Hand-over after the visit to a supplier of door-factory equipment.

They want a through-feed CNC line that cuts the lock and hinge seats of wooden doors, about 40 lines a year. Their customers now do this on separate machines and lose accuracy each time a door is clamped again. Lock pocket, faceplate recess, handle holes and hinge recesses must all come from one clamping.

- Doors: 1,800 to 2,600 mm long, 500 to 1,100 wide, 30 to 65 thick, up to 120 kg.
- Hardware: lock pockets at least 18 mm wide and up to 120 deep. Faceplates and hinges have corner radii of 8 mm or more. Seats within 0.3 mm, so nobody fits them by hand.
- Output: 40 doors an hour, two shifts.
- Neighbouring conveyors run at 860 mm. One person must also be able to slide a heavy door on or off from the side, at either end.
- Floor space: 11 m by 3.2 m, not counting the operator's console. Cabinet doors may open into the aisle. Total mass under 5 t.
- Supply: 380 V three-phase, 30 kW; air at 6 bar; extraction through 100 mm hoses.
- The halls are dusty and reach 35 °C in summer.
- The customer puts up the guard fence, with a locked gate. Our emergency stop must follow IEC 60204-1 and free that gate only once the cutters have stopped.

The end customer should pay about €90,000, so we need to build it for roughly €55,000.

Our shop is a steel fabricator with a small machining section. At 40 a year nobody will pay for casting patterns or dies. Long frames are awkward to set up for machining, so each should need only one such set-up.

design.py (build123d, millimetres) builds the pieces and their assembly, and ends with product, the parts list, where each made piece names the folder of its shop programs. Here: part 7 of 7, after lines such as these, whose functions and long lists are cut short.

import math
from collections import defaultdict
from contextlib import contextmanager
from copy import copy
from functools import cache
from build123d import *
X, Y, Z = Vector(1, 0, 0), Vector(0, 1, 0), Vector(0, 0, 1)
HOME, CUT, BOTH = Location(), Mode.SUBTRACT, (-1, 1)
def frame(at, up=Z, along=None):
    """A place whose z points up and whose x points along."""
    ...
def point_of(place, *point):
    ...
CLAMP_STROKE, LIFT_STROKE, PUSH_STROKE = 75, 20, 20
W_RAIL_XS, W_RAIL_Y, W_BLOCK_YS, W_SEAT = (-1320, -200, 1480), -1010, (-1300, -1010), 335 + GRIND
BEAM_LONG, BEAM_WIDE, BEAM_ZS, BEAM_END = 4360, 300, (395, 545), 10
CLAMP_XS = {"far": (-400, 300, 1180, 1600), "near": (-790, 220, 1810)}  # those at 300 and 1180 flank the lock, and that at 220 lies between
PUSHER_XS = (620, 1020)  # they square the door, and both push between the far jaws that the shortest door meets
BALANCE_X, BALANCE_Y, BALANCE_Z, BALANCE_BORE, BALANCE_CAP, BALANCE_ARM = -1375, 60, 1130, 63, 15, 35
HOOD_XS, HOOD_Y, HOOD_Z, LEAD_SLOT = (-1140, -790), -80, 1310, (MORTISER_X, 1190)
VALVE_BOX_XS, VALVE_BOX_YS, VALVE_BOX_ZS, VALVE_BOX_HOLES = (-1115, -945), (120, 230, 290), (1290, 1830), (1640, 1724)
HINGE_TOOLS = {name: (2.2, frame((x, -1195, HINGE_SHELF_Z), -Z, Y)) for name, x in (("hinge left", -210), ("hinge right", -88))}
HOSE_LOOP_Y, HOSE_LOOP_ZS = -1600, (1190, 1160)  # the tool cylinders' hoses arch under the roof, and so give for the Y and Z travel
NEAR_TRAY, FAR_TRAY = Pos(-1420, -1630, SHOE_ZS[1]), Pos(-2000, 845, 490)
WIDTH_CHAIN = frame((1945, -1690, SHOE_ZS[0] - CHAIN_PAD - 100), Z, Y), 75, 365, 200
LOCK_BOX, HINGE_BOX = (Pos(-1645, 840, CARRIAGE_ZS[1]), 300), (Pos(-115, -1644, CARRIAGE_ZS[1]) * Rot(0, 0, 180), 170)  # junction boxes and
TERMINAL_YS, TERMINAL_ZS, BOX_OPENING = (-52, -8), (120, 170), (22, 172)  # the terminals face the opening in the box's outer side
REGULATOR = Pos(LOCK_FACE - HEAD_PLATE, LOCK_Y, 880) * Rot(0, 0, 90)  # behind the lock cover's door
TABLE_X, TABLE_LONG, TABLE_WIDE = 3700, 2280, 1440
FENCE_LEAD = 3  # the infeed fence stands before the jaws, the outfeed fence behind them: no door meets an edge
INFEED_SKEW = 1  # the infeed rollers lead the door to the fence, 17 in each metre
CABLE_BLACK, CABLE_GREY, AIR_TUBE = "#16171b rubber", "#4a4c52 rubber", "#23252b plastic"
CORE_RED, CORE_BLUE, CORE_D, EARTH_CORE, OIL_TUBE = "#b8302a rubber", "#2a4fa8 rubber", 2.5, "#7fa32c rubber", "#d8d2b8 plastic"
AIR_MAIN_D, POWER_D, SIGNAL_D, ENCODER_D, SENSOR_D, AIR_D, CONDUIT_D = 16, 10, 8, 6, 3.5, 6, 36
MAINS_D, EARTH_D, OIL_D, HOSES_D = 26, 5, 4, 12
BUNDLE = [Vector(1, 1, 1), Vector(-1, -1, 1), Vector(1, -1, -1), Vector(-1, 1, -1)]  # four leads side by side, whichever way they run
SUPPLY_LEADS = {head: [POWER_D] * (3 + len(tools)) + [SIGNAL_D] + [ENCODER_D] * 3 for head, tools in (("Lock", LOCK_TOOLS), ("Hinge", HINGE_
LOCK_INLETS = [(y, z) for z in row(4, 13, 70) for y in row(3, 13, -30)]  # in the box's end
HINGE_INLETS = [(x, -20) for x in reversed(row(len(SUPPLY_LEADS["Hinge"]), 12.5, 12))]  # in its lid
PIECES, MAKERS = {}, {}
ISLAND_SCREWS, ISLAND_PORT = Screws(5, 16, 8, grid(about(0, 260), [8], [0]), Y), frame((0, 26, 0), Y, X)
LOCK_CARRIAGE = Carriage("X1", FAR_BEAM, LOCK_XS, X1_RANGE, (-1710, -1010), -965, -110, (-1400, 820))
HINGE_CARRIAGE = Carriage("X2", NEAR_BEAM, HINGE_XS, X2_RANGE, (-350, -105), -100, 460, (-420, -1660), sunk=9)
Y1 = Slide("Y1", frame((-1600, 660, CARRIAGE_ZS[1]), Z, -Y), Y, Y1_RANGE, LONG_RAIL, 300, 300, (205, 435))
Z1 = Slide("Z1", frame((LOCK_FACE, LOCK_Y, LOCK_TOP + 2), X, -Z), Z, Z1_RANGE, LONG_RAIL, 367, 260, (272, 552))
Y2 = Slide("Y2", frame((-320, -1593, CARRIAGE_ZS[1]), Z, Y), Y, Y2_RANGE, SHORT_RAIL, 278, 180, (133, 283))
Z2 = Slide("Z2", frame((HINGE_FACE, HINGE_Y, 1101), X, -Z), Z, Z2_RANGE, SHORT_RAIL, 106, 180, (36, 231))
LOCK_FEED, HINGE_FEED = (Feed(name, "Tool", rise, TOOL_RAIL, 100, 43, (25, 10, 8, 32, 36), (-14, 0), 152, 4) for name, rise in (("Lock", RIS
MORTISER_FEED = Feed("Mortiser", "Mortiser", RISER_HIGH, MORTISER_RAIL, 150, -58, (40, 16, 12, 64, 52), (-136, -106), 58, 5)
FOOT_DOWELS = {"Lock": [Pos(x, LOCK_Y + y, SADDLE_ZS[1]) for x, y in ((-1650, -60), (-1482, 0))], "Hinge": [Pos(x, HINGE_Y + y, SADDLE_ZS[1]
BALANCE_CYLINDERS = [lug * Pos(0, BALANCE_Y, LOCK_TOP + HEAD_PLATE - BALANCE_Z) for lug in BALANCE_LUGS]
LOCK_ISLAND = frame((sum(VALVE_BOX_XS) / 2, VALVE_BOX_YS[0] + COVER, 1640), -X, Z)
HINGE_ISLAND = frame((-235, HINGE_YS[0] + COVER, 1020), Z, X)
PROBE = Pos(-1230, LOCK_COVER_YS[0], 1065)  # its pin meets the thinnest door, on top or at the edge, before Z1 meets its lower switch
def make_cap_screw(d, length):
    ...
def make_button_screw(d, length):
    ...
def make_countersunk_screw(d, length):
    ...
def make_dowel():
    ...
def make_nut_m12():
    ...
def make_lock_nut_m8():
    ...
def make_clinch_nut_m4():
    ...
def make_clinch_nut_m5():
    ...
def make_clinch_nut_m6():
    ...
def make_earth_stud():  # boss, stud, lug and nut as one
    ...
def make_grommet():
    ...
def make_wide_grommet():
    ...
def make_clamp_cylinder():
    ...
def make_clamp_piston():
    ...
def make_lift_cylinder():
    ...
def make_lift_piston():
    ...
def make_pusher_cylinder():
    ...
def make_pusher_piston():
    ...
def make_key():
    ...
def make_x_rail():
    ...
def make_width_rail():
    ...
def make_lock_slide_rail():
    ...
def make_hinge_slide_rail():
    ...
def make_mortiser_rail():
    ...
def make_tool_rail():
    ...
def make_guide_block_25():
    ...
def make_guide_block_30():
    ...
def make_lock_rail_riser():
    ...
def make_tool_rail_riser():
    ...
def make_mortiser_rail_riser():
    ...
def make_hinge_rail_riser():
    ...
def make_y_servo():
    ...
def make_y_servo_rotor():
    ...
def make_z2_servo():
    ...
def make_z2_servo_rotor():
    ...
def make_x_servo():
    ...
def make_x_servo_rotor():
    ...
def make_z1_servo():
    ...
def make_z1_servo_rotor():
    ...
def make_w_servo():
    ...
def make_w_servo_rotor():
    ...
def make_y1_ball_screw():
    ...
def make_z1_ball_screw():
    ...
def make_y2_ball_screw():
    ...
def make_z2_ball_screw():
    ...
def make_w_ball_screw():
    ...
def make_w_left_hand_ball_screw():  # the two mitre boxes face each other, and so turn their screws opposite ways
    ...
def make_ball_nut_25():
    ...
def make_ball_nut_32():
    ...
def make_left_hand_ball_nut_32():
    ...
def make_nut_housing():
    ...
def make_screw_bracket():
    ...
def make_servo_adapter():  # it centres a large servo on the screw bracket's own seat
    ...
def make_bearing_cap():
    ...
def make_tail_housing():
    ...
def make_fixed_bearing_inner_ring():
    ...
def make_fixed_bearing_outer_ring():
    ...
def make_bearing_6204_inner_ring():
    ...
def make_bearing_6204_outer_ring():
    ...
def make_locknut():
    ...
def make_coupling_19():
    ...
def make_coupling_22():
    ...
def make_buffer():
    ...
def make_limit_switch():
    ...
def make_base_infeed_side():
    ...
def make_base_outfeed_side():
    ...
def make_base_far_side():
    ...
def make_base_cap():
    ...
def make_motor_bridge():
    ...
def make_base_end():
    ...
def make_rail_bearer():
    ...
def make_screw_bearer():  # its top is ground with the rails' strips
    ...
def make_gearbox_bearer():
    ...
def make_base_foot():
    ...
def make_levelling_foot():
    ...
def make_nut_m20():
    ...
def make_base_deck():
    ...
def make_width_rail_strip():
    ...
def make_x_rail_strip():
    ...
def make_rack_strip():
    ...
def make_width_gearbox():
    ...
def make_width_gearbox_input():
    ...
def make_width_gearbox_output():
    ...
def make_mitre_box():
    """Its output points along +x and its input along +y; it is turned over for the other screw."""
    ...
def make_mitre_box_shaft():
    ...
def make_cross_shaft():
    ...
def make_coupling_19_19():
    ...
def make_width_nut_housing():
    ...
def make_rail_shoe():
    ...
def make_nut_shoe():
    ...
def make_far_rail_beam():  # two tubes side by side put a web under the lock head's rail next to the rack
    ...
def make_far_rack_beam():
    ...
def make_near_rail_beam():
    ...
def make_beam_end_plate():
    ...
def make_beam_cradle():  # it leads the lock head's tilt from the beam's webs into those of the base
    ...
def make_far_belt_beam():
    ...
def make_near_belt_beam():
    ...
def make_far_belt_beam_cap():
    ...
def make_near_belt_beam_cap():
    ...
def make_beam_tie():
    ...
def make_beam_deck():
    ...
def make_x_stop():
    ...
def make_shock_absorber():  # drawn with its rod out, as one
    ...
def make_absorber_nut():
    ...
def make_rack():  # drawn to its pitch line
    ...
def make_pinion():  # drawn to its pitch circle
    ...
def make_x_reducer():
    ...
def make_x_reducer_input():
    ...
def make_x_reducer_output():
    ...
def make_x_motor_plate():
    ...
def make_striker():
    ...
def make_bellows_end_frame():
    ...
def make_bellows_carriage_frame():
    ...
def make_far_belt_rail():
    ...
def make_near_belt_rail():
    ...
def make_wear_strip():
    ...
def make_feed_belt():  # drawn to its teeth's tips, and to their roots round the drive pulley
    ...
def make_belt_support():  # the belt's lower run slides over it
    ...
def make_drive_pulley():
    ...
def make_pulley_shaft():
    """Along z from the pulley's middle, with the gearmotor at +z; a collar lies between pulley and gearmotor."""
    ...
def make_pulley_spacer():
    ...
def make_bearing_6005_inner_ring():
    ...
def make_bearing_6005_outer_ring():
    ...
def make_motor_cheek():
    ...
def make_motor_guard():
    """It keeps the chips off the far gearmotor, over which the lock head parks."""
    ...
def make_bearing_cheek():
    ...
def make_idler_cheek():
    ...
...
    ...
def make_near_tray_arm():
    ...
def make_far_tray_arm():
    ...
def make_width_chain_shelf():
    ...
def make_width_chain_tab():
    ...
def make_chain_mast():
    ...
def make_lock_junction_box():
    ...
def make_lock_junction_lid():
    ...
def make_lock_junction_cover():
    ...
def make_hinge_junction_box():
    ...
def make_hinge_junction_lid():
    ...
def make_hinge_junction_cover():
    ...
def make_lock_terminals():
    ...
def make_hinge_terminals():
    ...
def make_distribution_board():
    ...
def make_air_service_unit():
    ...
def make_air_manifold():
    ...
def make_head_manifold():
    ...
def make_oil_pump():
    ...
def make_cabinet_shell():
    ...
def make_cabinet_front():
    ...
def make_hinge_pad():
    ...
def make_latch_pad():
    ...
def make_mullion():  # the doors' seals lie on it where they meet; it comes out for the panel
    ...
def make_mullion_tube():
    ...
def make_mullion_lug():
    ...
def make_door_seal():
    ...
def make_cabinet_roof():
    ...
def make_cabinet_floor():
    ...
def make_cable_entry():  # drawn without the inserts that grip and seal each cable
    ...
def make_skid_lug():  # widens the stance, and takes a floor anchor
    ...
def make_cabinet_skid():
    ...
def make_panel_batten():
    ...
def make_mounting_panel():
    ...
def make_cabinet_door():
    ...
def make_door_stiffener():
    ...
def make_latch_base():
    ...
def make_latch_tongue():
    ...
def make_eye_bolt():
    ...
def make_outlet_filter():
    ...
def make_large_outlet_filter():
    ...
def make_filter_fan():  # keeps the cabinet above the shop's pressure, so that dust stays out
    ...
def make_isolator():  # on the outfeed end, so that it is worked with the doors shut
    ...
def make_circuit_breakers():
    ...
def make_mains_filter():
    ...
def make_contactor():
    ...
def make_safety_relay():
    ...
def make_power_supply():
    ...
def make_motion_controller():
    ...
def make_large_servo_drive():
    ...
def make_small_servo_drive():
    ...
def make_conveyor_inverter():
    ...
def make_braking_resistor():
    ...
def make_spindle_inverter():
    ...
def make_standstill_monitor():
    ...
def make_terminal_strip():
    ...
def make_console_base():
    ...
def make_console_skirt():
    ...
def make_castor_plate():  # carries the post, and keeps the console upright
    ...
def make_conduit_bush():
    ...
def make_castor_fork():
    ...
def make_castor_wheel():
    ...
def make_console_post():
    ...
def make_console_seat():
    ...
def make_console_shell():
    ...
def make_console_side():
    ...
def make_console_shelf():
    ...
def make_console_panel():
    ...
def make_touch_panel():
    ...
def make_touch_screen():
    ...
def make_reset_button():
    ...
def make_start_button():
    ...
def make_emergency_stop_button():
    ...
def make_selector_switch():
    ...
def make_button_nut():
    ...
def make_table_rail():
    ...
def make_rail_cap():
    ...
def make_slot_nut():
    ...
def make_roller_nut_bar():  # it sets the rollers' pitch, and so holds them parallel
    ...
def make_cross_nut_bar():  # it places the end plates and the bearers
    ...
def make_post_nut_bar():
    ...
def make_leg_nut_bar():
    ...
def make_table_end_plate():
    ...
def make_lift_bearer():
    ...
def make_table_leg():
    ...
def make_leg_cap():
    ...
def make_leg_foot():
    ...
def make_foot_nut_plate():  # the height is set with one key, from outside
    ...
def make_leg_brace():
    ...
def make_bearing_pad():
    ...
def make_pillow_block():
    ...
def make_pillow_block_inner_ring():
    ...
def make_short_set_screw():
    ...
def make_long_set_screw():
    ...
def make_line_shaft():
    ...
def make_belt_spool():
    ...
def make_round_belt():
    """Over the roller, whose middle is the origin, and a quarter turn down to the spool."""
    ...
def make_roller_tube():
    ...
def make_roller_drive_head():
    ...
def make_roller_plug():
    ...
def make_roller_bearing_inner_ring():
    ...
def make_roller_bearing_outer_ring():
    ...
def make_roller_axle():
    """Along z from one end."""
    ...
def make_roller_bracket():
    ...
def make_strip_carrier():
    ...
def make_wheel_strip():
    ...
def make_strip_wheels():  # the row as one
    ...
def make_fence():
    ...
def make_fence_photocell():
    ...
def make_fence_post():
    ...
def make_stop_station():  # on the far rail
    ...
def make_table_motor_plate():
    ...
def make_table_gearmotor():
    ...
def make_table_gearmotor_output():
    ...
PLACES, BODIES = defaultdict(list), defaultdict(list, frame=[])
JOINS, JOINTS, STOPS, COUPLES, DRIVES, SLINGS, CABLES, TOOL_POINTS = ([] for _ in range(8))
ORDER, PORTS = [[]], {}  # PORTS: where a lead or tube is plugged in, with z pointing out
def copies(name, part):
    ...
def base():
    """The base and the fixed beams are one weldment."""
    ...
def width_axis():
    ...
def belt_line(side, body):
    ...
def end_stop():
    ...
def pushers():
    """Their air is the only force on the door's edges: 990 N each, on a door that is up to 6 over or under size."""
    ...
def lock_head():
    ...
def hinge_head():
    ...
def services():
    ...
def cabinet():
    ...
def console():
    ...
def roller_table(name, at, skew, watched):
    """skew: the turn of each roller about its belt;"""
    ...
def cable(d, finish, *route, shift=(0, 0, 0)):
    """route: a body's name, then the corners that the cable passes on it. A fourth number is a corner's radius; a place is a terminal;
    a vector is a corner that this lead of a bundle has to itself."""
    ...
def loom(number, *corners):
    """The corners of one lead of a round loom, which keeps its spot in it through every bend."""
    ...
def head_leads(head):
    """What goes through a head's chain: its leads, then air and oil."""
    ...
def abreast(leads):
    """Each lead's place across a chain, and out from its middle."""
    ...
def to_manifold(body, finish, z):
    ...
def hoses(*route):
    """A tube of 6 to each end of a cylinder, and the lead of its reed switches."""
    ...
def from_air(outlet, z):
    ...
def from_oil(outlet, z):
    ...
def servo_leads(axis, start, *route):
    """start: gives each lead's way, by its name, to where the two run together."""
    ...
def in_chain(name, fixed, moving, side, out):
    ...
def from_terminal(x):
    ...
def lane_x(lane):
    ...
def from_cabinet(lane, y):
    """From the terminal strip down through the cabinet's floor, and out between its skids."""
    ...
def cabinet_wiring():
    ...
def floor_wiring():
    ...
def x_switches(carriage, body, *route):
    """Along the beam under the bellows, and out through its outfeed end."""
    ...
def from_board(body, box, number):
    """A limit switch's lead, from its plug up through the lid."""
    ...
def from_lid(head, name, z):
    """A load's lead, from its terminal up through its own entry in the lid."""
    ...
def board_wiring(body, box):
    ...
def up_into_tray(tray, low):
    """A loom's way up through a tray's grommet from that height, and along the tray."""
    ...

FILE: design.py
def lock_wiring():
    box, leads, turn = LOCK_BOX[0], head_leads("Lock"), -1250
    floor = (lane_x(6), 420, 260), (lane_x(6), 420, 36, 60), (2400, 420, 36, 200), (2000, FAR_TRAY.position.Y, 36, 200), *up_into_tray(FAR_TRAY, 36)
    for k, ((d, finish), spot) in enumerate(zip(leads, abreast(leads))):
        way, chain = loom(k, *floor), in_chain("Lock chain", "frame", "X1", *spot)
        if k < len(SUPPLY_LEADS["Lock"]):
            x, y, z = point_of(box, 55 + 17 * (k // 3), *LOCK_INLETS[k])
            start, end = (*from_terminal(3440 + 12 * k), *way), ((turn, y, z, 60), (x, y, z), (x, y, box.position.Z + TERMINAL_ZS[0]))
        else:
            start, end = (*(from_air(1, 36) if finish == AIR_TUBE else from_oil(0, 36)), *way[-3:]), ((turn, 875, 715, 60), *to_manifold("X1", finish, 715))
        cable(d, finish, *start, *chain, (turn, *chain[-1][1:], 60), *end)
    board_wiring("X1", box)
    x_switches(LOCK_CARRIAGE, "frame", (2270, 330, 20), (3130, 330, 20), (3130, 330, 200), (3130, 175, 400), (3130, 175, 490))
    back, level = 745, 872  # between the head and its chain; between the lid and the chain

    def from_box(name, *xs):
        """xs: where it rises, behind the head."""
        body, start, top = from_lid("Lock", name, level)
        return body, start, top, *(Vector(x, back, level) for x in (top.X, *xs))

    def from_manifold(outlet):
        port, lane = PORTS["X1 manifold"][outlet], -1436 - 12 * outlet
        return "X1", port, *(Vector(lane, y, 745) for y in (port.position.Y, back))

    cable(EARTH_D, EARTH_CORE, *from_lid("Lock", "earth", level), (-1484, 770, level), (-1484, 770, 661), (-1484, 820, 661), PORTS["X1 earth"])
    servo_leads("X1", from_box, (PORTS["X1 power"].position.X, back, level))
    servo_leads("Y1", from_box, (-1770, 735, 668))
    for k, end in enumerate(("near", "far")):
        start, port = from_board("X1", box, k), PORTS[f"Y1 screw {end} switch"]
        lane, (_, y, z) = -1686 + 9 * k, port.position
        cable(SENSOR_D, CABLE_GREY, *start, (start[2][0], 775, start[2][2]), (lane, 775, 780), (lane, 775, z), (lane, y, z), port)

    def into_cover(x, spot):
        """A loop that gives for the Y travel, then in through the back of the cover."""
        return (x, back, 1200, 70), "Y1", (-1630 + spot[0], 620, 1200, 70), (-1630 + spot[0], 620, 1000 + spot[1], 70), (-1630 + spot[0], 470, 1000 + spot[1])

    servo_leads("Z1", lambda name: from_box(name, -1550), *into_cover(-1550, (-14, 0)), (-1644, 350, 1000), (-1585, 310, 1300), (-1585, 310, 1540), (-1585, 200, 1620))
    for k, end in enumerate(("near", "far")):
        start, port = from_board("X1", box, 2 + k), PORTS[f"Z1 screw {end} switch"]
        (x, _, z), lane, over = port.position, 230 - 6 * k, 1425 + 5 * k  # round the column's edge, over the rail's end
        cable(SENSOR_D, CABLE_GREY, *start, *((along, back, start[2][2]) for along in (start[2][0], -1570)), *into_cover(-1570, (-5 + 5 * k, -22)), (-1635 + 5 * k, 125, 978), (-1545, 125, over), (x, 125, over),
              (x, lane, over), (x, lane, z), port)

    # Four leads leave the cover's front as one conduit, and rise behind the front plate
    slot_x, slot_z = LEAD_SLOT
    rise = (*into_cover(-1520, (12, 4)), (-1618, 150, 1004), (LOCK_CONDUIT[0], 150, LOCK_CONDUIT[2]), (LOCK_CONDUIT[0], 20, LOCK_CONDUIT[2]), "Z1", (-1420, -10, 1150), (slot_x, -10, 1150),
            (slot_x, 136, slot_z), (slot_x, 136, 1490, 60))
    ends = {"handle hole": ((-1180, 20, 1540, 80), (-1080, -106, 1520, 80), (-1080, -106, 1400), "handle hole slide", PORTS["handle hole spindle"]),
            "key hole": ((-1180, 70, 1490), (-900, 20, 1570, 110), (-860, -106, 1520, 80), (-860, -106, 1400), "key hole slide", PORTS["key hole spindle"])}
    for spot, (tool, end) in zip(BUNDLE, ends.items()):
        cable(POWER_D, CABLE_BLACK, *from_box(tool, -1520), *rise, *end, shift=spot * 5.5)
    for spot, z, finish, start in zip(BUNDLE[2:], VALVE_BOX_HOLES, (CABLE_BLACK, AIR_TUBE), (from_box("valves", -1520), from_manifold(2))):
        cable(POWER_D, finish, *start, *rise, (-1180, 70, 1480), (-900, 70, 1480), (-850, 153 - 5.5 * spot.Y, z, 60), (-1030, 153 - 5.5 * spot.Y, z), shift=spot * 5.5)

    def behind(name, x):
        """A loop that gives for the Y and Z travel, behind the head."""
        return *from_box(name, x - 100), (x - 100, back, 1420, 60), "Z1", (x, 680, 1420, 60)

    for k, tool in enumerate(("mortiser", "faceplate")):
        (x, _, z), cylinder = PORTS[f"{tool} spindle"].position, PORTS[f"{tool} slide"]
        cable(POWER_D, CABLE_BLACK, *behind(tool, x - 15), (x - 15, 680, 950), f"{tool} slide", (x, 680, z), PORTS[f"{tool} spindle"])
        x, _, z = cylinder.position
        hoses("Z1", LOCK_ISLAND * ISLAND_PORT * Pos(-84 + 42 * k, 0, 0), (-1030 - 16 * k, 190, 1200), (-1030 - 16 * k, 560, 1200), (x, 720 - 120 * k, 1150), (x, 720 - 120 * k, z), cylinder)
    for k, tool in enumerate(("handle hole", "key hole")):
        x = HOOD_HOLES[k][0]
        hoses("Z1", (-1030, 154, VALVE_BOX_HOLES[k] + 8), (-890 + 20 * k, 154, VALVE_BOX_HOLES[k] + 8), (-890 + 20 * k, 70, 1600), (x, 20, 1520), (x, 20, 1400), PORTS[f"{tool} slide"])
    cable(SENSOR_D, CABLE_GREY, *behind("probe", slot_x), (slot_x, 455, 1300), (slot_x, 250, 1200), (slot_x, 150, 1160), (slot_x, 60, 1150), *(tuple(point_of(PROBE, 0, -40, z)) for z in (-15, -60)))
    cable(AIR_D, AIR_TUBE, *from_manifold(3), *into_cover(-1495, (-14, 14)), (-1644, 380, 1014), (-1558, 400, 950), (-1558, 400, 880), REGULATOR * frame((25, 28, 0), X))
    for spot, s in zip(BALANCE_CYLINDERS, BOTH):
        x, y, z = point_of(spot, 0, 0, BALANCE_CAP)
        cable(AIR_D, AIR_TUBE, "Y1", REGULATOR * frame((-25, 28, 6 * s), -X), (-1565 + 4 * s, 240, 900), (-1575, 310 + 6 * s, 1300), (-1575, 310 + 6 * s, z + 10), (-1560, y, z), (x - 40, y, z))


def hinge_wiring():
    box, leads, chain_x, deck = HINGE_BOX[0], head_leads("Hinge"), WIDTH_CHAIN[0].position.X, BEAM_ZS[1] + 9
    on_beam = [(POWER_D, CABLE_BLACK), (ENCODER_D, CABLE_GREY), (POWER_D, AIR_TUBE), (EARTH_D, EARTH_CORE), (OIL_D, OIL_TUBE)]  # gearmotor, valves, their air, earth, oil
    spots, (_, conduit_y, conduit_z), tray_y = abreast(leads + on_beam), HINGE_CONDUIT, NEAR_TRAY.position.Y
    floor = ((lane_x(5), 375, 260), (lane_x(5), 375, 44, 60), (2560, 375, 44, 200), (chain_x, -300, 44, 200), (chain_x, -950, 44, 100), (chain_x, -1090, 200, 100), (chain_x, -1170, 200))
    climb = up_into_tray(NEAR_TRAY, 310)
    under = (chain_x, -1380, 340), (chain_x, -1290, 330, 55), (climb[0][0], -1290, 310, 55), *climb
    swing = (-20, tray_y, 562), (130, tray_y, 555, 200), (360, tray_y, 520, 130), (360, conduit_y, 760, 130), (150, conduit_y, conduit_z, 130), (-35, conduit_y, conduit_z)
    for k, ((d, finish), spot) in enumerate(zip(leads, abreast(leads))):
        way, conduit = loom(k, *floor), loom(k, *swing)
        if k < len(SUPPLY_LEADS["Hinge"]):
            x, y, z = point_of(box, *HINGE_INLETS[k], TERMINAL_ZS[1])
            start, end = (*from_terminal(3600 + 12 * k), *way), ((x, y, conduit[-1][2]), (x, y, z))
        else:
            start, end = (*(from_air(2, 44) if finish == AIR_TUBE else from_oil(1, 44)), (1965, 440, 44), *way[3:]), ((-260, *conduit[-1][1:]), *to_manifold("X2", finish, conduit[-1][2]))
        cable(d, finish, *start, *in_chain("Width chain", "frame", "W", *spots[k]), *loom(k, *under), *in_chain("Hinge chain", "W", "X2", *spot), *conduit, *end)
    board_wiring("X2", box)
    island, motor = PORTS["near island"], PORTS["near gearmotor"]

    def onto_deck(y, *end):
        return (chain_x, y, 348), (2340, y, 348), (2340, y, deck), *end

    starts = [(*from_cabinet(4.1 + k / 3, 310 + 11 * k), (2560, 310 + 11 * k, 20)) for k in range(3)]
    ways = ((starts[0], onto_deck(-1060, (-1400, -1060, deck), (*tuple(motor.position)[:2], deck), motor)),
            (starts[1], onto_deck(-1072, (-180, -1072, deck), (-180, -1020, 700), island)),
            ((*from_air(3, 44), (1930, 400, 44)), onto_deck(-1084, (-168, -1084, deck), (-168, -1020, 700), island * Pos(-12, 0, 0))),
            (starts[2], ((chain_x, -1130, 348), (2320, -1130, 348), (2320, -1130, 470), PORTS["W earth"])),
            ((*from_oil(2, 44), (1947, 470, 44)), ((chain_x - 30, -1300, 370), (W_RAIL_XS[-1] + 30, -1300, 370))))  # the width blocks and nuts
    for k, ((d, finish), (start, end), spot) in enumerate(zip(on_beam, ways, spots[len(leads):])):
        x = chain_x - 32 - 7 * k
        cable(d, finish, *start, (x, -300, 44), (x, -950, 44), (x + 10, -1100, 198), *in_chain("Width chain", "frame", "W", *spot), *end)
    x_switches(HINGE_CARRIAGE, "W", (2520, -1100, deck), (-140, -1100, deck), (-140, -1030, 700), island * Pos(-42, 0, 0))
    for k in range(1, len(CLAMP_XS["near"]) + 1):
        port, y = PORTS[f"near clamp {k}"][0], -990 - 14 * k
        x = port.position.X - 4 * HOSES_D
        hoses("W", island * Pos(42, 20 * k - 40, 0), (-222 - 20 * k, y, 700), (-222 - 20 * k, y, deck + 6), (x, y, deck + 6), port)
    for k in range(1, len(PUSHER_XS) + 1):
        port, y = PORTS[f"pusher {k}"][0], -1032 - 14 * k
        x = port.position.X + 4 * HOSES_D
        hoses("W", island * Pos(84, 20 * k - 30, 0), (-290 - 16 * k, y, 700), (-290 - 16 * k, y, deck + 18), (x, y, deck + 18), (x, port.position.Y - 20, 700), port)
    for k in (1, 2):
        cell = PORTS[f"near photocell {k}"]
        cable(SENSOR_D, CABLE_GREY, "W", cell, (cell.position.X, -1050, 770), (cell.position.X, -1050, deck + 4 * k), (-96, -1050, deck + 4 * k), (-96, -1010, 700), island * Pos(-84, 10 * k, 0))

    def from_box(name, z=880):
        return from_lid("Hinge", name, z)

    cable(EARTH_D, EARTH_CORE, *from_box("earth", 860), (-420, -1660, 860), PORTS["X2 earth"])
    servo_leads("X2", lambda name: from_box(name, 1010), (-65, -1690, 1010), (PORTS["X2 power"].position.X, -1690, 890))
    servo_leads("Y2", from_box, (-225, -1660, 880), (-225, -1660, 720))
    for k, end in enumerate(("near", "far")):
        port = PORTS[f"Y2 screw {end} switch"]
        lane, _, z = point_of(port, 0, 0, 4 * SENSOR_D)
        cable(SENSOR_D, CABLE_GREY, *from_board("X2", box, 2 + k), (-215, -1620, 850), (lane, -1610, z + 20 * k), port)
        port, start = PORTS[f"Z2 screw {end} switch"], from_board("X2", box, k)
        x, y, _ = point_of(port, 5 * k, 0, 4 * SENSOR_D)
        cable(SENSOR_D, CABLE_GREY, *start[:2], (*start[2][:2], 1060), (-250, -1590, 1228), "Y2", (x + 5 * k, -1540, 1230), (x + 5 * k, y, 1230), port)
    for lead, d, finish, x in (("power", POWER_D, CABLE_BLACK, -332), ("encoder", ENCODER_D, CABLE_GREY, -320)):  # angled plugs, over the rail's end
        plug = PORTS[f"Z2 {lead}"].position
        cable(d, finish, *from_box(f"Z2 {lead}", 1080), (x + 100, -1580, 1232), "Y2", (x, -1540, 1232), (x, -1452, 1232), tuple(plug))
    island = HINGE_ISLAND * ISLAND_PORT
    for k, tool in enumerate(HINGE_TOOLS):
        x, _, z = PORTS[f"{tool} spindle"].position
        lane, end = ((x, -1490, z), PORTS[f"{tool} spindle"]), ((-190, -1430, z - 25), (x - 62, -1395, z - 25), (x - 62, -1340, z), (x - 30, -1340, z))
        cable(POWER_D, CABLE_BLACK, *from_box(tool, 1040), (-205 + 15 * k, -1590, 1040), "Z2", (-205 + 15 * k, -1490 + 40 * k, 960), f"{tool} slide", *(end if k else lane))
        valve, cylinder = island * Pos(-42 * k, 0, 0), PORTS[f"{tool} slide"]
        x, y, _ = point_of(cylinder, 0, 0, 4 * HOSES_D)
        hoses("X2", valve, (valve.position.X, HOSE_LOOP_Y, HOSE_LOOP_ZS[k]), "Y2", (x, y, HOSE_LOOP_ZS[k]), "Z2", cylinder)
    cable(ENCODER_D, CABLE_GREY, *from_box("valves", 980), island * Pos(-84, 0, 0))
    outlet = PORTS["X2 manifold"][3]
    cable(POWER_D, AIR_TUBE, "X2", outlet, (outlet.position.X, outlet.position.Y, 1000), island * Pos(-84, 12, 0))


if __name__ == "__main__":
    base()
    width_axis()
    lock_head()
    hinge_head()
    belt_line("far", "frame")
    belt_line("near", "W")
    end_stop()
    pushers()
    services()
    cabinet()
    console()
    roller_table("infeed", Pos(-TABLE_X, -FENCE_LEAD, 0), INFEED_SKEW, [1])
    roller_table("outfeed", Pos(TABLE_X, FENCE_LEAD, 0), 0, [0, 1])
    cabinet_wiring()
    floor_wiring()
    lock_wiring()
    hinge_wiring()
    assembly = Compound(children=[
        *copies("Base far side", make_base_far_side()),  # Base far side
        *copies("Base end", make_base_end()),  # Base end
        *copies("Rail bearer", make_rail_bearer()),  # Rail bearer
        *copies("Screw bearer", make_screw_bearer()),  # Screw bearer
        *copies("Gearbox bearer", make_gearbox_bearer()),  # Gearbox bearer
        *copies("Motor bridge", make_motor_bridge()),  # Motor bridge
        *copies("Base cap", make_base_cap()),  # Base cap
        *copies("Base infeed side", make_base_infeed_side()),  # Base infeed side
        *copies("Base outfeed side", make_base_outfeed_side()),  # Base outfeed side
        *copies("Base foot", make_base_foot()),  # Base foot
        *copies("Width rail strip", make_width_rail_strip()),  # Width rail strip
        *copies("Beam cradle", make_beam_cradle()),  # Beam cradle
        *copies("Far rail beam", make_far_rail_beam()),  # Far rail beam
        *copies("Far rack beam", make_far_rack_beam()),  # Far rack beam
        *copies("X rail strip", make_x_rail_strip()),  # X rail strip
        *copies("X stop", make_x_stop()),  # X stop
        *copies("Rack strip", make_rack_strip()),  # Rack strip
        *copies("Beam end plate", make_beam_end_plate()),  # Beam end plate
        *copies("Far tray arm", make_far_tray_arm()),  # Far tray arm
        *copies("Far belt beam", make_far_belt_beam()),  # Far belt beam
        *copies("Far belt beam cap", make_far_belt_beam_cap()),  # Far belt beam cap
        *copies("End stop post", make_end_stop_post()),  # End stop post
        *copies("Base deck", make_base_deck()),  # Base deck
        *copies("Width chain shelf", make_width_chain_shelf()),  # Width chain shelf
        *copies("Earth stud", make_earth_stud()),  # Earth stud
        *copies("Levelling foot", make_levelling_foot()),  # Levelling foot
        *copies("Nut M20", make_nut_m20()),  # Nut M20
        *copies("Guide block 30", make_guide_block_30()),  # Guide block 30
        *copies("Width rail", make_width_rail()),  # Width rail
        *copies("Cap screw M8x25", make_cap_screw(8, 25)),  # Cap screw M8x25
        *copies("Width gearbox input", make_width_gearbox_input()),  # Width gearbox input
        *copies("Width gearbox output", make_width_gearbox_output()),  # Width gearbox output
        *copies("Width gearbox", make_width_gearbox()),  # Width gearbox
        *copies("W servo", make_w_servo()),  # W servo
        *copies("W servo rotor", make_w_servo_rotor()),  # W servo rotor
        *copies("Coupling 19 to 19", make_coupling_19_19()),  # Coupling 19 to 19
        *copies("Cross shaft", make_cross_shaft()),  # Cross shaft
        *copies("Mitre box shaft", make_mitre_box_shaft()),  # Mitre box shaft
        *copies("Mitre box", make_mitre_box()),  # Mitre box
        *copies("Cap screw M8x100", make_cap_screw(8, 100)),  # Cap screw M8x100
        *copies("W left-hand ball screw", make_w_left_hand_ball_screw()),  # W left-hand ball screw
        *copies("Left-hand ball nut 32", make_left_hand_ball_nut_32()),  # Left-hand ball nut 32
        *copies("Width nut housing", make_width_nut_housing()),  # Width nut housing
        *copies("Screw bracket", make_screw_bracket()),  # Screw bracket
        *copies("Fixed bearing inner ring", make_fixed_bearing_inner_ring()),  # Fixed bearing inner ring
        *copies("Fixed bearing outer ring", make_fixed_bearing_outer_ring()),  # Fixed bearing outer ring
        *copies("Bearing cap", make_bearing_cap()),  # Bearing cap
        *copies("Cap screw M5x16", make_cap_screw(5, 16)),  # Cap screw M5x16
        *copies("Buffer", make_buffer()),  # Buffer
        *copies("Locknut", make_locknut()),  # Locknut
        *copies("Coupling 19 to 15", make_coupling_19()),  # Coupling 19 to 15
        *copies("Bearing 6204 inner ring", make_bearing_6204_inner_ring()),  # Bearing 6204 inner ring
        *copies("Bearing 6204 outer ring", make_bearing_6204_outer_ring()),  # Bearing 6204 outer ring
        *copies("Tail housing", make_tail_housing()),  # Tail housing
        *copies("Cap screw M8x90", make_cap_screw(8, 90)),  # Cap screw M8x90
        *copies("Cap screw M8x40", make_cap_screw(8, 40)),  # Cap screw M8x40
        *copies("Limit switch", make_limit_switch()),  # Limit switch
        *copies("Cap screw M4x12", make_cap_screw(4, 12)),  # Cap screw M4x12
        *copies("W ball screw", make_w_ball_screw()),  # W ball screw
        *copies("Ball nut 32", make_ball_nut_32()),  # Ball nut 32
        *copies("Near rail beam", make_near_rail_beam()),  # Near rail beam
        *copies("Beam tie", make_beam_tie()),  # Beam tie
        *copies("Near belt beam", make_near_belt_beam()),  # Near belt beam
        *copies("Rail shoe", make_rail_shoe()),  # Rail shoe
        *copies("Nut shoe", make_nut_shoe()),  # Nut shoe
        *copies("Near tray arm", make_near_tray_arm()),  # Near tray arm
        *copies("Width chain tab", make_width_chain_tab()),  # Width chain tab
        *copies("Near belt beam cap", make_near_belt_beam_cap()),  # Near belt beam cap
        *copies("Cap screw M8x30", make_cap_screw(8, 30)),  # Cap screw M8x30
        *copies("Beam deck", make_beam_deck()),  # Beam deck
        *copies("Button screw M5x10", make_button_screw(5, 10)),  # Button screw M5x10

        *copies("Chain tray", make_chain_tray()),  # Chain tray
        *copies("Cable tray", make_cable_tray()),  # Cable tray
        *copies("Wide grommet", make_wide_grommet()),  # Wide grommet
        *copies("X rail", make_x_rail()),  # X rail
        *copies("Rack", make_rack()),  # Rack
        *copies("Cap screw M6x30", make_cap_screw(6, 30)),  # Cap screw M6x30
        *copies("Shock absorber", make_shock_absorber()),  # Shock absorber
        *copies("Absorber nut", make_absorber_nut()),  # Absorber nut
        *copies("Lock carriage", make_lock_carriage()),  # Lock carriage
        *copies("Striker", make_striker()),  # Striker
        *copies("Cap screw M8x35", make_cap_screw(8, 35)),  # Cap screw M8x35
        *copies("Dowel", make_dowel()),  # Dowel
        *copies("Lock rail riser", make_lock_rail_riser()),  # Lock rail riser
        *copies("Guide block 25", make_guide_block_25()),  # Guide block 25
        *copies("Lock slide rail", make_lock_slide_rail()),  # Lock slide rail
        *copies("Cap screw M6x70", make_cap_screw(6, 70)),  # Cap screw M6x70
        *copies("Y1 ball screw", make_y1_ball_screw()),  # Y1 ball screw
        *copies("Ball nut 25", make_ball_nut_25()),  # Ball nut 25
        *copies("Nut housing", make_nut_housing()),  # Nut housing
        *copies("Cap screw M6x20", make_cap_screw(6, 20)),  # Cap screw M6x20
        *copies("Y servo", make_y_servo()),  # Y servo
        *copies("Y servo rotor", make_y_servo_rotor()),  # Y servo rotor
        *copies("Lock saddle", make_lock_saddle()),  # Lock saddle
        *copies("Lock column foot", make_lock_column_foot()),  # Lock column foot
        *copies("Lock column face", make_lock_column_face()),  # Lock column face
        *copies("Lock column rib", make_lock_column_rib()),  # Lock column rib
        *copies("Lock column top", make_lock_column_top()),  # Lock column top
        *copies("Cap screw M10x30", make_cap_screw(10, 30)),  # Cap screw M10x30
        *copies("Balance regulator", make_balance_regulator()),  # Balance regulator
        *copies("Button screw M6x12", make_button_screw(6, 12)),  # Button screw M6x12
        *copies("Z1 ball screw", make_z1_ball_screw()),  # Z1 ball screw
        *copies("Coupling 22 to 15", make_coupling_22()),  # Coupling 22 to 15
        *copies("Servo adapter", make_servo_adapter()),  # Servo adapter
        *copies("Z1 servo", make_z1_servo()),  # Z1 servo
        *copies("Z1 servo rotor", make_z1_servo_rotor()),  # Z1 servo rotor
        *copies("Lock shelf", make_lock_shelf()),  # Lock shelf
        *copies("Lock Z plate", make_lock_z_plate()),  # Lock Z plate
        *copies("Lock front plate", make_lock_front_plate()),  # Lock front plate
        *copies("Lock back plate", make_lock_back_plate()),  # Lock back plate
        *copies("Mortiser rail riser", make_mortiser_rail_riser()),  # Mortiser rail riser
        *copies("Mortiser rail", make_mortiser_rail()),  # Mortiser rail
        *copies("Mortiser cylinder", make_mortiser_cylinder()),  # Mortiser cylinder
        *copies("Mortiser piston", make_mortiser_piston()),  # Mortiser piston
        *copies("Mortiser rod lug", make_mortiser_rod_lug()),  # Mortiser rod lug
        *copies("Cap screw M5x60", make_cap_screw(5, 60)),  # Cap screw M5x60
        *copies("Tool rail riser", make_tool_rail_riser()),  # Tool rail riser
        *copies("Tool rail", make_tool_rail()),  # Tool rail
        *copies("Tool cylinder", make_tool_cylinder()),  # Tool cylinder
        *copies("Tool piston", make_tool_piston()),  # Tool piston
        *copies("Lock rod lug", make_lock_rod_lug()),  # Lock rod lug
        *copies("Cap screw M4x45", make_cap_screw(4, 45)),  # Cap screw M4x45
        *copies("Chip nozzle", make_chip_nozzle()),  # Chip nozzle
        *copies("Chip nozzle back", make_chip_nozzle_back()),  # Chip nozzle back
        *copies("Button screw M5x12", make_button_screw(5, 12)),  # Button screw M5x12
        *copies("Balance lug", make_balance_lug()),  # Balance lug
        *copies("Floating joint", make_floating_joint()),  # Floating joint
        *copies("Mortiser spindle plate", make_mortiser_spindle_plate()),  # Mortiser spindle plate
        *copies("Cap screw M6x16", make_cap_screw(6, 16)),  # Cap screw M6x16
        *copies("Large spindle", make_large_spindle()),  # Large spindle
        *copies("Large spindle rotor", make_large_spindle_rotor()),  # Large spindle rotor
        *copies("Large spindle cowl", make_large_spindle_cowl()),  # Large spindle cowl
        *copies("Large collet", make_large_collet()),  # Large collet
        *copies("Mortise cutter", make_mortise_cutter()),  # Mortise cutter
        *copies("Cap screw M6x25", make_cap_screw(6, 25)),  # Cap screw M6x25
        *copies("Lock spindle plate", make_lock_spindle_plate()),  # Lock spindle plate
        *copies("Cap screw M5x20", make_cap_screw(5, 20)),  # Cap screw M5x20
        *copies("Medium spindle", make_medium_spindle()),  # Medium spindle
        *copies("Medium spindle rotor", make_medium_spindle_rotor()),  # Medium spindle rotor
        *copies("Medium spindle cowl", make_medium_spindle_cowl()),  # Medium spindle cowl
        *copies("Medium collet", make_medium_collet()),  # Medium collet
        *copies("Face cutter", make_face_cutter()),  # Face cutter
        *copies("Hole cutter", make_hole_cutter()),  # Hole cutter
        *copies("Balance cylinder caps", make_balance_cylinder_caps()),  # Balance cylinder caps
        *copies("Balance cylinder barrel", make_balance_cylinder_barrel()),  # Balance cylinder barrel
        *copies("Balance piston", make_balance_piston()),  # Balance piston
        *copies("Stack foot", make_stack_foot()),  # Stack foot
        *copies("Dust stack", make_dust_stack()),  # Dust stack
        *copies("Spindle hood", make_spindle_hood()),  # Spindle hood
        *copies("Clinch nut M5", make_clinch_nut_m5()),  # Clinch nut M5
        *copies("Spindle hood top", make_spindle_hood_top()),  # Spindle hood top
        *copies("Grommet", make_grommet()),  # Grommet
        *copies("Cap screw M5x25", make_cap_screw(5, 25)),  # Cap screw M5x25
        *copies("Valve box", make_valve_box()),  # Valve box
        *copies("Valve box top", make_valve_box_top()),  # Valve box top
        *copies("Valve island", make_valve_island()),  # Valve island
        *copies("Valve box lid", make_valve_box_lid()),  # Valve box lid
        *copies("Thickness probe", make_thickness_probe()),  # Thickness probe
        *copies("Lock cover wrap", make_lock_cover_wrap()),  # Lock cover wrap
        *copies("Lock cover front", make_lock_cover_front()),  # Lock cover front
        *copies("Lock cover back", make_lock_cover_back()),  # Lock cover back
        *copies("Door catch", make_door_catch()),  # Door catch
        *copies("Button screw M4x8", make_button_screw(4, 8)),  # Button screw M4x8
        *copies("Lock cover door", make_lock_cover_door()),  # Lock cover door
        *copies("Clinch nut M4", make_clinch_nut_m4()),  # Clinch nut M4
        *copies("Door handle", make_door_handle()),  # Door handle
        *copies("Hinge frame leaf", make_hinge_frame_leaf()),  # Hinge frame leaf
        *copies("Hinge door leaf", make_hinge_door_leaf()),  # Hinge door leaf
        *copies("X reducer input", make_x_reducer_input()),  # X reducer input
        *copies("X reducer output", make_x_reducer_output()),  # X reducer output
        *copies("X reducer", make_x_reducer()),  # X reducer
        *copies("X motor plate", make_x_motor_plate()),  # X motor plate
        *copies("Pinion", make_pinion()),  # Pinion
        *copies("X servo", make_x_servo()),  # X servo
        *copies("X servo rotor", make_x_servo_rotor()),  # X servo rotor
        *copies("Head manifold", make_head_manifold()),  # Head manifold
        *copies("Cap screw M5x12", make_cap_screw(5, 12)),  # Cap screw M5x12
        *copies("Lock junction box", make_lock_junction_box()),  # Lock junction box
        *copies("Distribution board", make_distribution_board()),  # Distribution board
        *copies("Cap screw M3x8", make_cap_screw(3, 8)),  # Cap screw M3x8
        *copies("Lock terminals", make_lock_terminals()),  # Lock terminals
        *copies("Button screw M4x12", make_button_screw(4, 12)),  # Button screw M4x12
        *copies("Lock junction lid", make_lock_junction_lid()),  # Lock junction lid
        *copies("Lock junction cover", make_lock_junction_cover()),  # Lock junction cover
        *copies("Button screw M4x10", make_button_screw(4, 10)),  # Button screw M4x10
        *copies("Clinch nut M6", make_clinch_nut_m6()),  # Clinch nut M6
        *copies("Lock chain", make_lock_chain()),  # Lock chain
        *copies("Chain end bracket", make_chain_end_bracket()),  # Chain end bracket
        *copies("Chain mast", make_chain_mast()),  # Chain mast
        *copies("Cap screw M8x20", make_cap_screw(8, 20)),  # Cap screw M8x20
        *copies("Lock infeed bellows", make_lock_infeed_bellows()),  # Lock infeed bellows
        *copies("Bellows carriage frame", make_bellows_carriage_frame()),  # Bellows carriage frame
        *copies("Bellows end frame", make_bellows_end_frame()),  # Bellows end frame
        *copies("Button screw M5x16", make_button_screw(5, 16)),  # Button screw M5x16
        *copies("Lock outfeed bellows", make_lock_outfeed_bellows()),  # Lock outfeed bellows
        *copies("Width chain", make_width_chain()),  # Width chain
        *copies("Hinge chain", make_hinge_chain()),  # Hinge chain
        *copies("Hinge carriage", make_hinge_carriage()),  # Hinge carriage
        *copies("Hinge rail riser", make_hinge_rail_riser()),  # Hinge rail riser
        *copies("Hinge slide rail", make_hinge_slide_rail()),  # Hinge slide rail
        *copies("Y2 ball screw", make_y2_ball_screw()),  # Y2 ball screw
        *copies("Hinge saddle", make_hinge_saddle()),  # Hinge saddle
        *copies("Hinge column foot", make_hinge_column_foot()),  # Hinge column foot
        *copies("Hinge column face", make_hinge_column_face()),  # Hinge column face
        *copies("Hinge column rib", make_hinge_column_rib()),  # Hinge column rib
        *copies("Z2 ball screw", make_z2_ball_screw()),  # Z2 ball screw
        *copies("Z2 servo", make_z2_servo()),  # Z2 servo
        *copies("Z2 servo rotor", make_z2_servo_rotor()),  # Z2 servo rotor
        *copies("Hinge shelf", make_hinge_shelf()),  # Hinge shelf
        *copies("Hinge gusset", make_hinge_gusset()),  # Hinge gusset
        *copies("Hinge Z plate", make_hinge_z_plate()),  # Hinge Z plate
        *copies("Hinge rod lug", make_hinge_rod_lug()),  # Hinge rod lug
        *copies("Hinge spindle plate", make_hinge_spindle_plate()),  # Hinge spindle plate
        *copies("Small spindle", make_small_spindle()),  # Small spindle
        *copies("Small spindle rotor", make_small_spindle_rotor()),  # Small spindle rotor
        *copies("Small spindle cowl", make_small_spindle_cowl()),  # Small spindle cowl
        *copies("Small collet", make_small_collet()),  # Small collet
        *copies("Hinge cutter", make_hinge_cutter()),  # Hinge cutter
        *copies("Left-hand hinge cutter", make_left_hand_hinge_cutter()),  # Left-hand hinge cutter
        *copies("Hinge junction box", make_hinge_junction_box()),  # Hinge junction box
        *copies("Hinge terminals", make_hinge_terminals()),  # Hinge terminals
        *copies("Hinge junction lid", make_hinge_junction_lid()),  # Hinge junction lid
        *copies("Hinge junction cover", make_hinge_junction_cover()),  # Hinge junction cover
        *copies("Hinge infeed bellows", make_hinge_infeed_bellows()),  # Hinge infeed bellows
        *copies("Hinge outfeed bellows", make_hinge_outfeed_bellows()),  # Hinge outfeed bellows
        *copies("Chip duct", make_chip_duct()),  # Chip duct
        *copies("Chip duct plate", make_chip_duct_plate()),  # Chip duct plate
        *copies("Hinge cover wrap", make_hinge_cover_wrap()),  # Hinge cover wrap
        *copies("Hinge cover door side", make_hinge_cover_door_side()),  # Hinge cover door side
        *copies("Hinge cover blind side", make_hinge_cover_blind_side()),  # Hinge cover blind side
        *copies("Dust box", make_dust_box()),  # Dust box
        *copies("Dust box back", make_dust_box_back()),  # Dust box back
        *copies("Dust box plate", make_dust_box_plate()),  # Dust box plate
        *copies("Dust spigot", make_dust_spigot()),  # Dust spigot
        *copies("Blanking plug", make_blanking_plug()),  # Blanking plug
        *copies("Hinge cover door", make_hinge_cover_door()),  # Hinge cover door
        *copies("Belt post", make_belt_post()),  # Belt post
        *copies("Belt support", make_belt_support()),  # Belt support
        *copies("Cap screw M6x12", make_cap_screw(6, 12)),  # Cap screw M6x12
        *copies("Cap screw M6x40", make_cap_screw(6, 40)),  # Cap screw M6x40
        *copies("Far belt rail", make_far_belt_rail()),  # Far belt rail
        *copies("Wear strip", make_wear_strip()),  # Wear strip
        *copies("Countersunk screw M5x16", make_countersunk_screw(5, 16)),  # Countersunk screw M5x16
        *copies("Bearing cheek", make_bearing_cheek()),  # Bearing cheek
        *copies("Bearing 6005 inner ring", make_bearing_6005_inner_ring()),  # Bearing 6005 inner ring
        *copies("Bearing 6005 outer ring", make_bearing_6005_outer_ring()),  # Bearing 6005 outer ring
        *copies("Pulley shaft", make_pulley_shaft()),  # Pulley shaft
        *copies("Key", make_key()),  # Key
        *copies("Drive pulley", make_drive_pulley()),  # Drive pulley
        *copies("Pulley spacer", make_pulley_spacer()),  # Pulley spacer
        *copies("Idler cheek", make_idler_cheek()),  # Idler cheek
        *copies("Jack lug", make_jack_lug()),  # Jack lug
        *copies("Idler", make_idler()),  # Idler
        *copies("Idler axle", make_idler_axle()),  # Idler axle
        *copies("Feed belt", make_feed_belt()),  # Feed belt
        *copies("Take-up block", make_take_up_block()),  # Take-up block
        *copies("Cap screw M10x40", make_cap_screw(10, 40)),  # Cap screw M10x40
        *copies("Cap screw M8x70", make_cap_screw(8, 70)),  # Cap screw M8x70
        *copies("Belt gearmotor", make_belt_gearmotor()),  # Belt gearmotor
        *copies("Belt gearmotor output", make_belt_gearmotor_output()),  # Belt gearmotor output
        *copies("Motor cheek", make_motor_cheek()),  # Motor cheek
        *copies("Cap screw M8x16", make_cap_screw(8, 16)),  # Cap screw M8x16
        *copies("Motor guard", make_motor_guard()),  # Motor guard
        *copies("Photocell", make_photocell()),  # Photocell
        *copies("Cap screw M4x25", make_cap_screw(4, 25)),  # Cap screw M4x25
        *copies("Clamp post", make_clamp_post()),  # Clamp post
        *copies("Clamp cylinder", make_clamp_cylinder()),  # Clamp cylinder
        *copies("Clamp piston", make_clamp_piston()),  # Clamp piston
        *copies("Clamp jaw", make_clamp_jaw()),  # Clamp jaw
        *copies("Jaw pad", make_jaw_pad()),  # Jaw pad
        *copies("Near belt rail", make_near_belt_rail()),  # Near belt rail
        *copies("End stop", make_end_stop()),  # End stop
        *copies("Pusher post", make_pusher_post()),  # Pusher post
        *copies("Pusher seat", make_pusher_seat()),  # Pusher seat
        *copies("Pusher cylinder", make_pusher_cylinder()),  # Pusher cylinder
        *copies("Pusher piston", make_pusher_piston()),  # Pusher piston
        *copies("Pusher plate", make_pusher_plate()),  # Pusher plate
        *copies("Pusher peg", make_pusher_peg()),  # Pusher peg
        *copies("Countersunk screw M8x30", make_countersunk_screw(8, 30)),  # Countersunk screw M8x30
        *copies("Countersunk screw M8x25", make_countersunk_screw(8, 25)),  # Countersunk screw M8x25
        *copies("Air manifold", make_air_manifold()),  # Air manifold
        *copies("Air service unit", make_air_service_unit()),  # Air service unit
        *copies("Oil pump", make_oil_pump()),  # Oil pump
        *copies("Cabinet floor", make_cabinet_floor()),  # Cabinet floor
        *copies("Cabinet skid", make_cabinet_skid()),  # Cabinet skid
        *copies("Skid lug", make_skid_lug()),  # Skid lug
        *copies("Cabinet shell", make_cabinet_shell()),  # Cabinet shell
        *copies("Panel batten", make_panel_batten()),  # Panel batten
        *copies("Cabinet front", make_cabinet_front()),  # Cabinet front
        *copies("Hinge pad", make_hinge_pad()),  # Hinge pad
        *copies("Latch pad", make_latch_pad()),  # Latch pad
        *copies("Mullion lug", make_mullion_lug()),  # Mullion lug
        *copies("Cabinet roof", make_cabinet_roof()),  # Cabinet roof
        *copies("Eye bolt", make_eye_bolt()),  # Eye bolt
        *copies("Nut M12", make_nut_m12()),  # Nut M12
        *copies("Cable entry", make_cable_entry()),  # Cable entry
        *copies("Isolator", make_isolator()),  # Isolator
        *copies("Mounting panel", make_mounting_panel()),  # Mounting panel
        *copies("Circuit breakers", make_circuit_breakers()),  # Circuit breakers
        *copies("Mains filter", make_mains_filter()),  # Mains filter
        *copies("Contactor", make_contactor()),  # Contactor
        *copies("Safety relay", make_safety_relay()),  # Safety relay
        *copies("Power supply", make_power_supply()),  # Power supply
        *copies("Motion controller", make_motion_controller()),  # Motion controller
        *copies("Large servo drive", make_large_servo_drive()),  # Large servo drive
        *copies("Small servo drive", make_small_servo_drive()),  # Small servo drive
        *copies("Conveyor inverter", make_conveyor_inverter()),  # Conveyor inverter
        *copies("Braking resistor", make_braking_resistor()),  # Braking resistor
        *copies("Standstill monitor", make_standstill_monitor()),  # Standstill monitor
        *copies("Spindle inverter", make_spindle_inverter()),  # Spindle inverter
        *copies("Terminal strip", make_terminal_strip()),  # Terminal strip
        *copies("Cap screw M4x10", make_cap_screw(4, 10)),  # Cap screw M4x10
        *copies("Outlet filter", make_outlet_filter()),  # Outlet filter
        *copies("Filter fan", make_filter_fan()),  # Filter fan
        *copies("Large outlet filter", make_large_outlet_filter()),  # Large outlet filter
        *copies("Mullion", make_mullion()),  # Mullion
        *copies("Mullion tube", make_mullion_tube()),  # Mullion tube
        *copies("Cabinet door", make_cabinet_door()),  # Cabinet door
        *copies("Door stiffener", make_door_stiffener()),  # Door stiffener
        *copies("Door seal", make_door_seal()),  # Door seal
        *copies("Latch base", make_latch_base()),  # Latch base
        *copies("Latch tongue", make_latch_tongue()),  # Latch tongue
        *copies("Castor plate", make_castor_plate()),  # Castor plate
        *copies("Console post", make_console_post()),  # Console post
        *copies("Console base", make_console_base()),  # Console base
        *copies("Console skirt", make_console_skirt()),  # Console skirt
        *copies("Console seat", make_console_seat()),  # Console seat
        *copies("Console shell", make_console_shell()),  # Console shell
        *copies("Console side", make_console_side()),  # Console side
        *copies("Console shelf", make_console_shelf()),  # Console shelf
        *copies("Conduit bush", make_conduit_bush()),  # Conduit bush
        *copies("Castor fork", make_castor_fork()),  # Castor fork
        *copies("Castor wheel", make_castor_wheel()),  # Castor wheel
        *copies("Console panel", make_console_panel()),  # Console panel
        *copies("Touch panel", make_touch_panel()),  # Touch panel
        *copies("Touch screen", make_touch_screen()),  # Touch screen
        *copies("Reset button", make_reset_button()),  # Reset button
        *copies("Start button", make_start_button()),  # Start button
        *copies("Emergency stop button", make_emergency_stop_button()),  # Emergency stop button
        *copies("Selector switch", make_selector_switch()),  # Selector switch
        *copies("Button nut", make_button_nut()),  # Button nut
        *copies("Leg brace", make_leg_brace()),  # Leg brace
        *copies("Bearing pad", make_bearing_pad()),  # Bearing pad
        *copies("Table leg", make_table_leg()),  # Table leg
        *copies("Leg cap", make_leg_cap()),  # Leg cap
        *copies("Leg foot", make_leg_foot()),  # Leg foot
        *copies("Foot nut plate", make_foot_nut_plate()),  # Foot nut plate
        *copies("Cap screw M12x25", make_cap_screw(12, 25)),  # Cap screw M12x25
        *copies("Line shaft", make_line_shaft()),  # Line shaft
        *copies("Table gearmotor", make_table_gearmotor()),  # Table gearmotor
        *copies("Table gearmotor output", make_table_gearmotor_output()),  # Table gearmotor output
        *copies("Table motor plate", make_table_motor_plate()),  # Table motor plate
        *copies("Belt spool", make_belt_spool()),  # Belt spool
        *copies("Set screw M6x12", make_long_set_screw()),  # Set screw M6x12
        *copies("Pillow block", make_pillow_block()),  # Pillow block
        *copies("Pillow block inner ring", make_pillow_block_inner_ring()),  # Pillow block inner ring
        *copies("Set screw M6x6", make_short_set_screw()),  # Set screw M6x6
        *copies("Cap screw M10x25", make_cap_screw(10, 25)),  # Cap screw M10x25
        *copies("Table rail", make_table_rail()),  # Table rail
        *copies("Leg nut bar", make_leg_nut_bar()),  # Leg nut bar
        *copies("Roller nut bar", make_roller_nut_bar()),  # Roller nut bar
        *copies("Cross nut bar", make_cross_nut_bar()),  # Cross nut bar
        *copies("Post nut bar", make_post_nut_bar()),  # Post nut bar
        *copies("Slot nut", make_slot_nut()),  # Slot nut
        *copies("Table end plate", make_table_end_plate()),  # Table end plate
        *copies("Lift bearer", make_lift_bearer()),  # Lift bearer
        *copies("Lock nut M8", make_lock_nut_m8()),  # Lock nut M8
        *copies("Stop station", make_stop_station()),  # Stop station
        *copies("Rail cap", make_rail_cap()),  # Rail cap
        *copies("Lift cylinder", make_lift_cylinder()),  # Lift cylinder
        *copies("Lift piston", make_lift_piston()),  # Lift piston
        *copies("Strip carrier", make_strip_carrier()),  # Strip carrier
        *copies("Countersunk screw M8x50", make_countersunk_screw(8, 50)),  # Countersunk screw M8x50
        *copies("Wheel strip", make_wheel_strip()),  # Wheel strip
        *copies("Strip wheels", make_strip_wheels()),  # Strip wheels
        *copies("Roller bracket", make_roller_bracket()),  # Roller bracket
        *copies("Roller tube", make_roller_tube()),  # Roller tube
        *copies("Roller drive head", make_roller_drive_head()),  # Roller drive head
        *copies("Roller plug", make_roller_plug()),  # Roller plug
        *copies("Roller axle", make_roller_axle()),  # Roller axle
        *copies("Roller bearing inner ring", make_roller_bearing_inner_ring()),  # Roller bearing inner ring
        *copies("Roller bearing outer ring", make_roller_bearing_outer_ring()),  # Roller bearing outer ring

        *copies("Button screw M8x16", make_button_screw(8, 16)),  # Button screw M8x16
        *copies("Round belt", make_round_belt()),  # Round belt
        *copies("Fence post", make_fence_post()),  # Fence post
        *copies("Fence", make_fence()),  # Fence
        *copies("Fence photocell", make_fence_photocell()),  # Fence photocell
    ])

    # Supply rails
    #   380 V three-phase, 63 A: isolator, breakers, mains filter, then two contactors in series to all drives and inverters
    #   24 V 20 A from the power supply: controller, touch panel, brakes, valves, sensors, standstill monitors, fan and oil pump
    #   Air at 6 bar from the service unit and its manifold: four valve islands, and at 2 bar the two balance cylinders
    #   Earth from the terminal strip's bar: a stud each on the cabinet, its doors, the base, the moving beam, both carriages and both tables
    # Loads and what reaches them
    #   W, X1, X2, Z1 servos: large drives (14 A peak); Y1, Y2, Z2 servos: small drives (8.5 A peak); each by a power lead 4 x 1.5 mm2
    #     with a brake pair, and an encoder lead. The drives switch the brakes of W, Z1 and Z2
    #   Six spindles: an inverter each (17 A, set to its spindle's 4.6, 7.2 or 12.1 A), by shielded leads 4 x 1.5 mm2, the mortiser's 4 x 2.5
    #   Three conveyor inverters (3.8 A): one for both belt gearmotors (2 x 1.1 A), one for each table's, by leads 4 x 1.5 mm2; the tables run at 37 Hz to match the belts
    #   Each head: a lead for each servo, encoder and spindle, one for 24 V and signals, an air tube and an oil line, through its chains to its junction box and manifold
    #   Limit and reed switches, probe and valves: the controller's inputs and outputs, on the heads through the distribution boards.
    #   Console: one conduit for the touch panel, buttons and both channels of the emergency stop
    # That stop and the station of each table open the safety relay, stop category 1 of IEC 60204-1
    #   At once: the servo drives ramp down at peak torque (X1 in 0.12 s) and take safe torque off 0.5 s later, the conveyors stop,
    #     and the inverters brake the spindles (the mortiser's 675 J in 3 s), one resistor on the links of each two
    #   After 4 s its timed contacts drop both contactors. Its guard lock output then closes, and powers the gate's release in series through the contacts
    #     of the six standstill monitors, each on its spindle's phases at the terminal strip. The check valves keep the clamps down
    #   If the mains fail, the drives' dynamic brakes short the servos, and the shock absorbers take what is left
    CLAMPS = [f"{side} clamp {k + 1}" for side, xs in CLAMP_XS.items() for k in range(len(xs))]
    PUSHERS = [f"pusher {k + 1}" for k in range(len(PUSHER_XS))]
    RELEASED = {**dict.fromkeys(CLAMPS, CLAMP_STROKE), **dict.fromkeys(PUSHERS, PUSH_STROKE)}
    SHOW = [
        ({"Z1": 80, "Y2": -20, "Z2": 30, "W": 340, "end stop": CLAMP_STROKE, **RELEASED}, 0.7),
        ({"infeed shaft": 1440, "far belt": 540, "near belt": 540}, 0.5),
        (dict.fromkeys(PUSHERS, 6), 0.2),
        (dict.fromkeys(CLAMPS, 42.5), 0.2),
        ({"X1": 2034, "Y1": 60, "Z1": 27, "X2": 1750, "Z2": 0}, 1.0),
        ({"Y1": -70, "Y2": 45, "mortiser slide": MORTISER_FEED.stroke, "hinge left slide": HINGE_FEED.stroke, "mortiser spindle": 1080, "hinge left spindle": 1080}, 0.6),
        ({"X1": 2183, "X2": 1850, "mortiser spindle": 2880, "hinge left spindle": 2880}, 0.6),
        ({"Y1": 0, "Y2": -5, "mortiser slide": 0, "hinge left slide": 0}, 0.4),
        ({"X1": 1870, "Y1": -32, "Z1": 120, "X2": 1100, "Z2": 60}, 0.5),
        ({"Z1": 37, "handle hole slide": LOCK_FEED.stroke, "handle hole spindle": 1440}, 0.5),
        ({"Z1": 80, "handle hole slide": 0, "end stop": 0, **RELEASED}, 0.3),
        ({"X1": 600, "Y1": 0, "X2": 300, "far belt": 1080, "near belt": 1080, "outfeed shaft": 1440}, 0.9),
    ]
    product = {
        "name": "CNC wood door lock and hinge machining line, Cartesian robot",
        "yearly": 40,
        "pieces": {name: PIECES[name] for name in PLACES},
        "bodies": dict(BODIES),
        "joins": JOINS,
        "joints": JOINTS,
        "stops": STOPS,
        "couples": COUPLES,
        "drives": DRIVES,
        "tools": TOOL_POINTS,
        "slings": SLINGS,
        "cables": CABLES,
        "order": ORDER[0],
        "show": [{"move": move, "seconds": seconds} for move, seconds in SHOW],
        "carries": [{"on": [f"Wear strip-{k}" for k in (4, 5, 6, 7, 12, 13, 14, 15)], "newtons": 1200}],  # a door of 120 kg
        "tolerances": {"together": [[f"{head} column foot", f"{head} saddle"] for head in FOOT_DOWELS]},  # their dowel holes are reamed as a pair
        "spec": {"grams": 3850000, "volts": 380, "watts": 30000},
    }
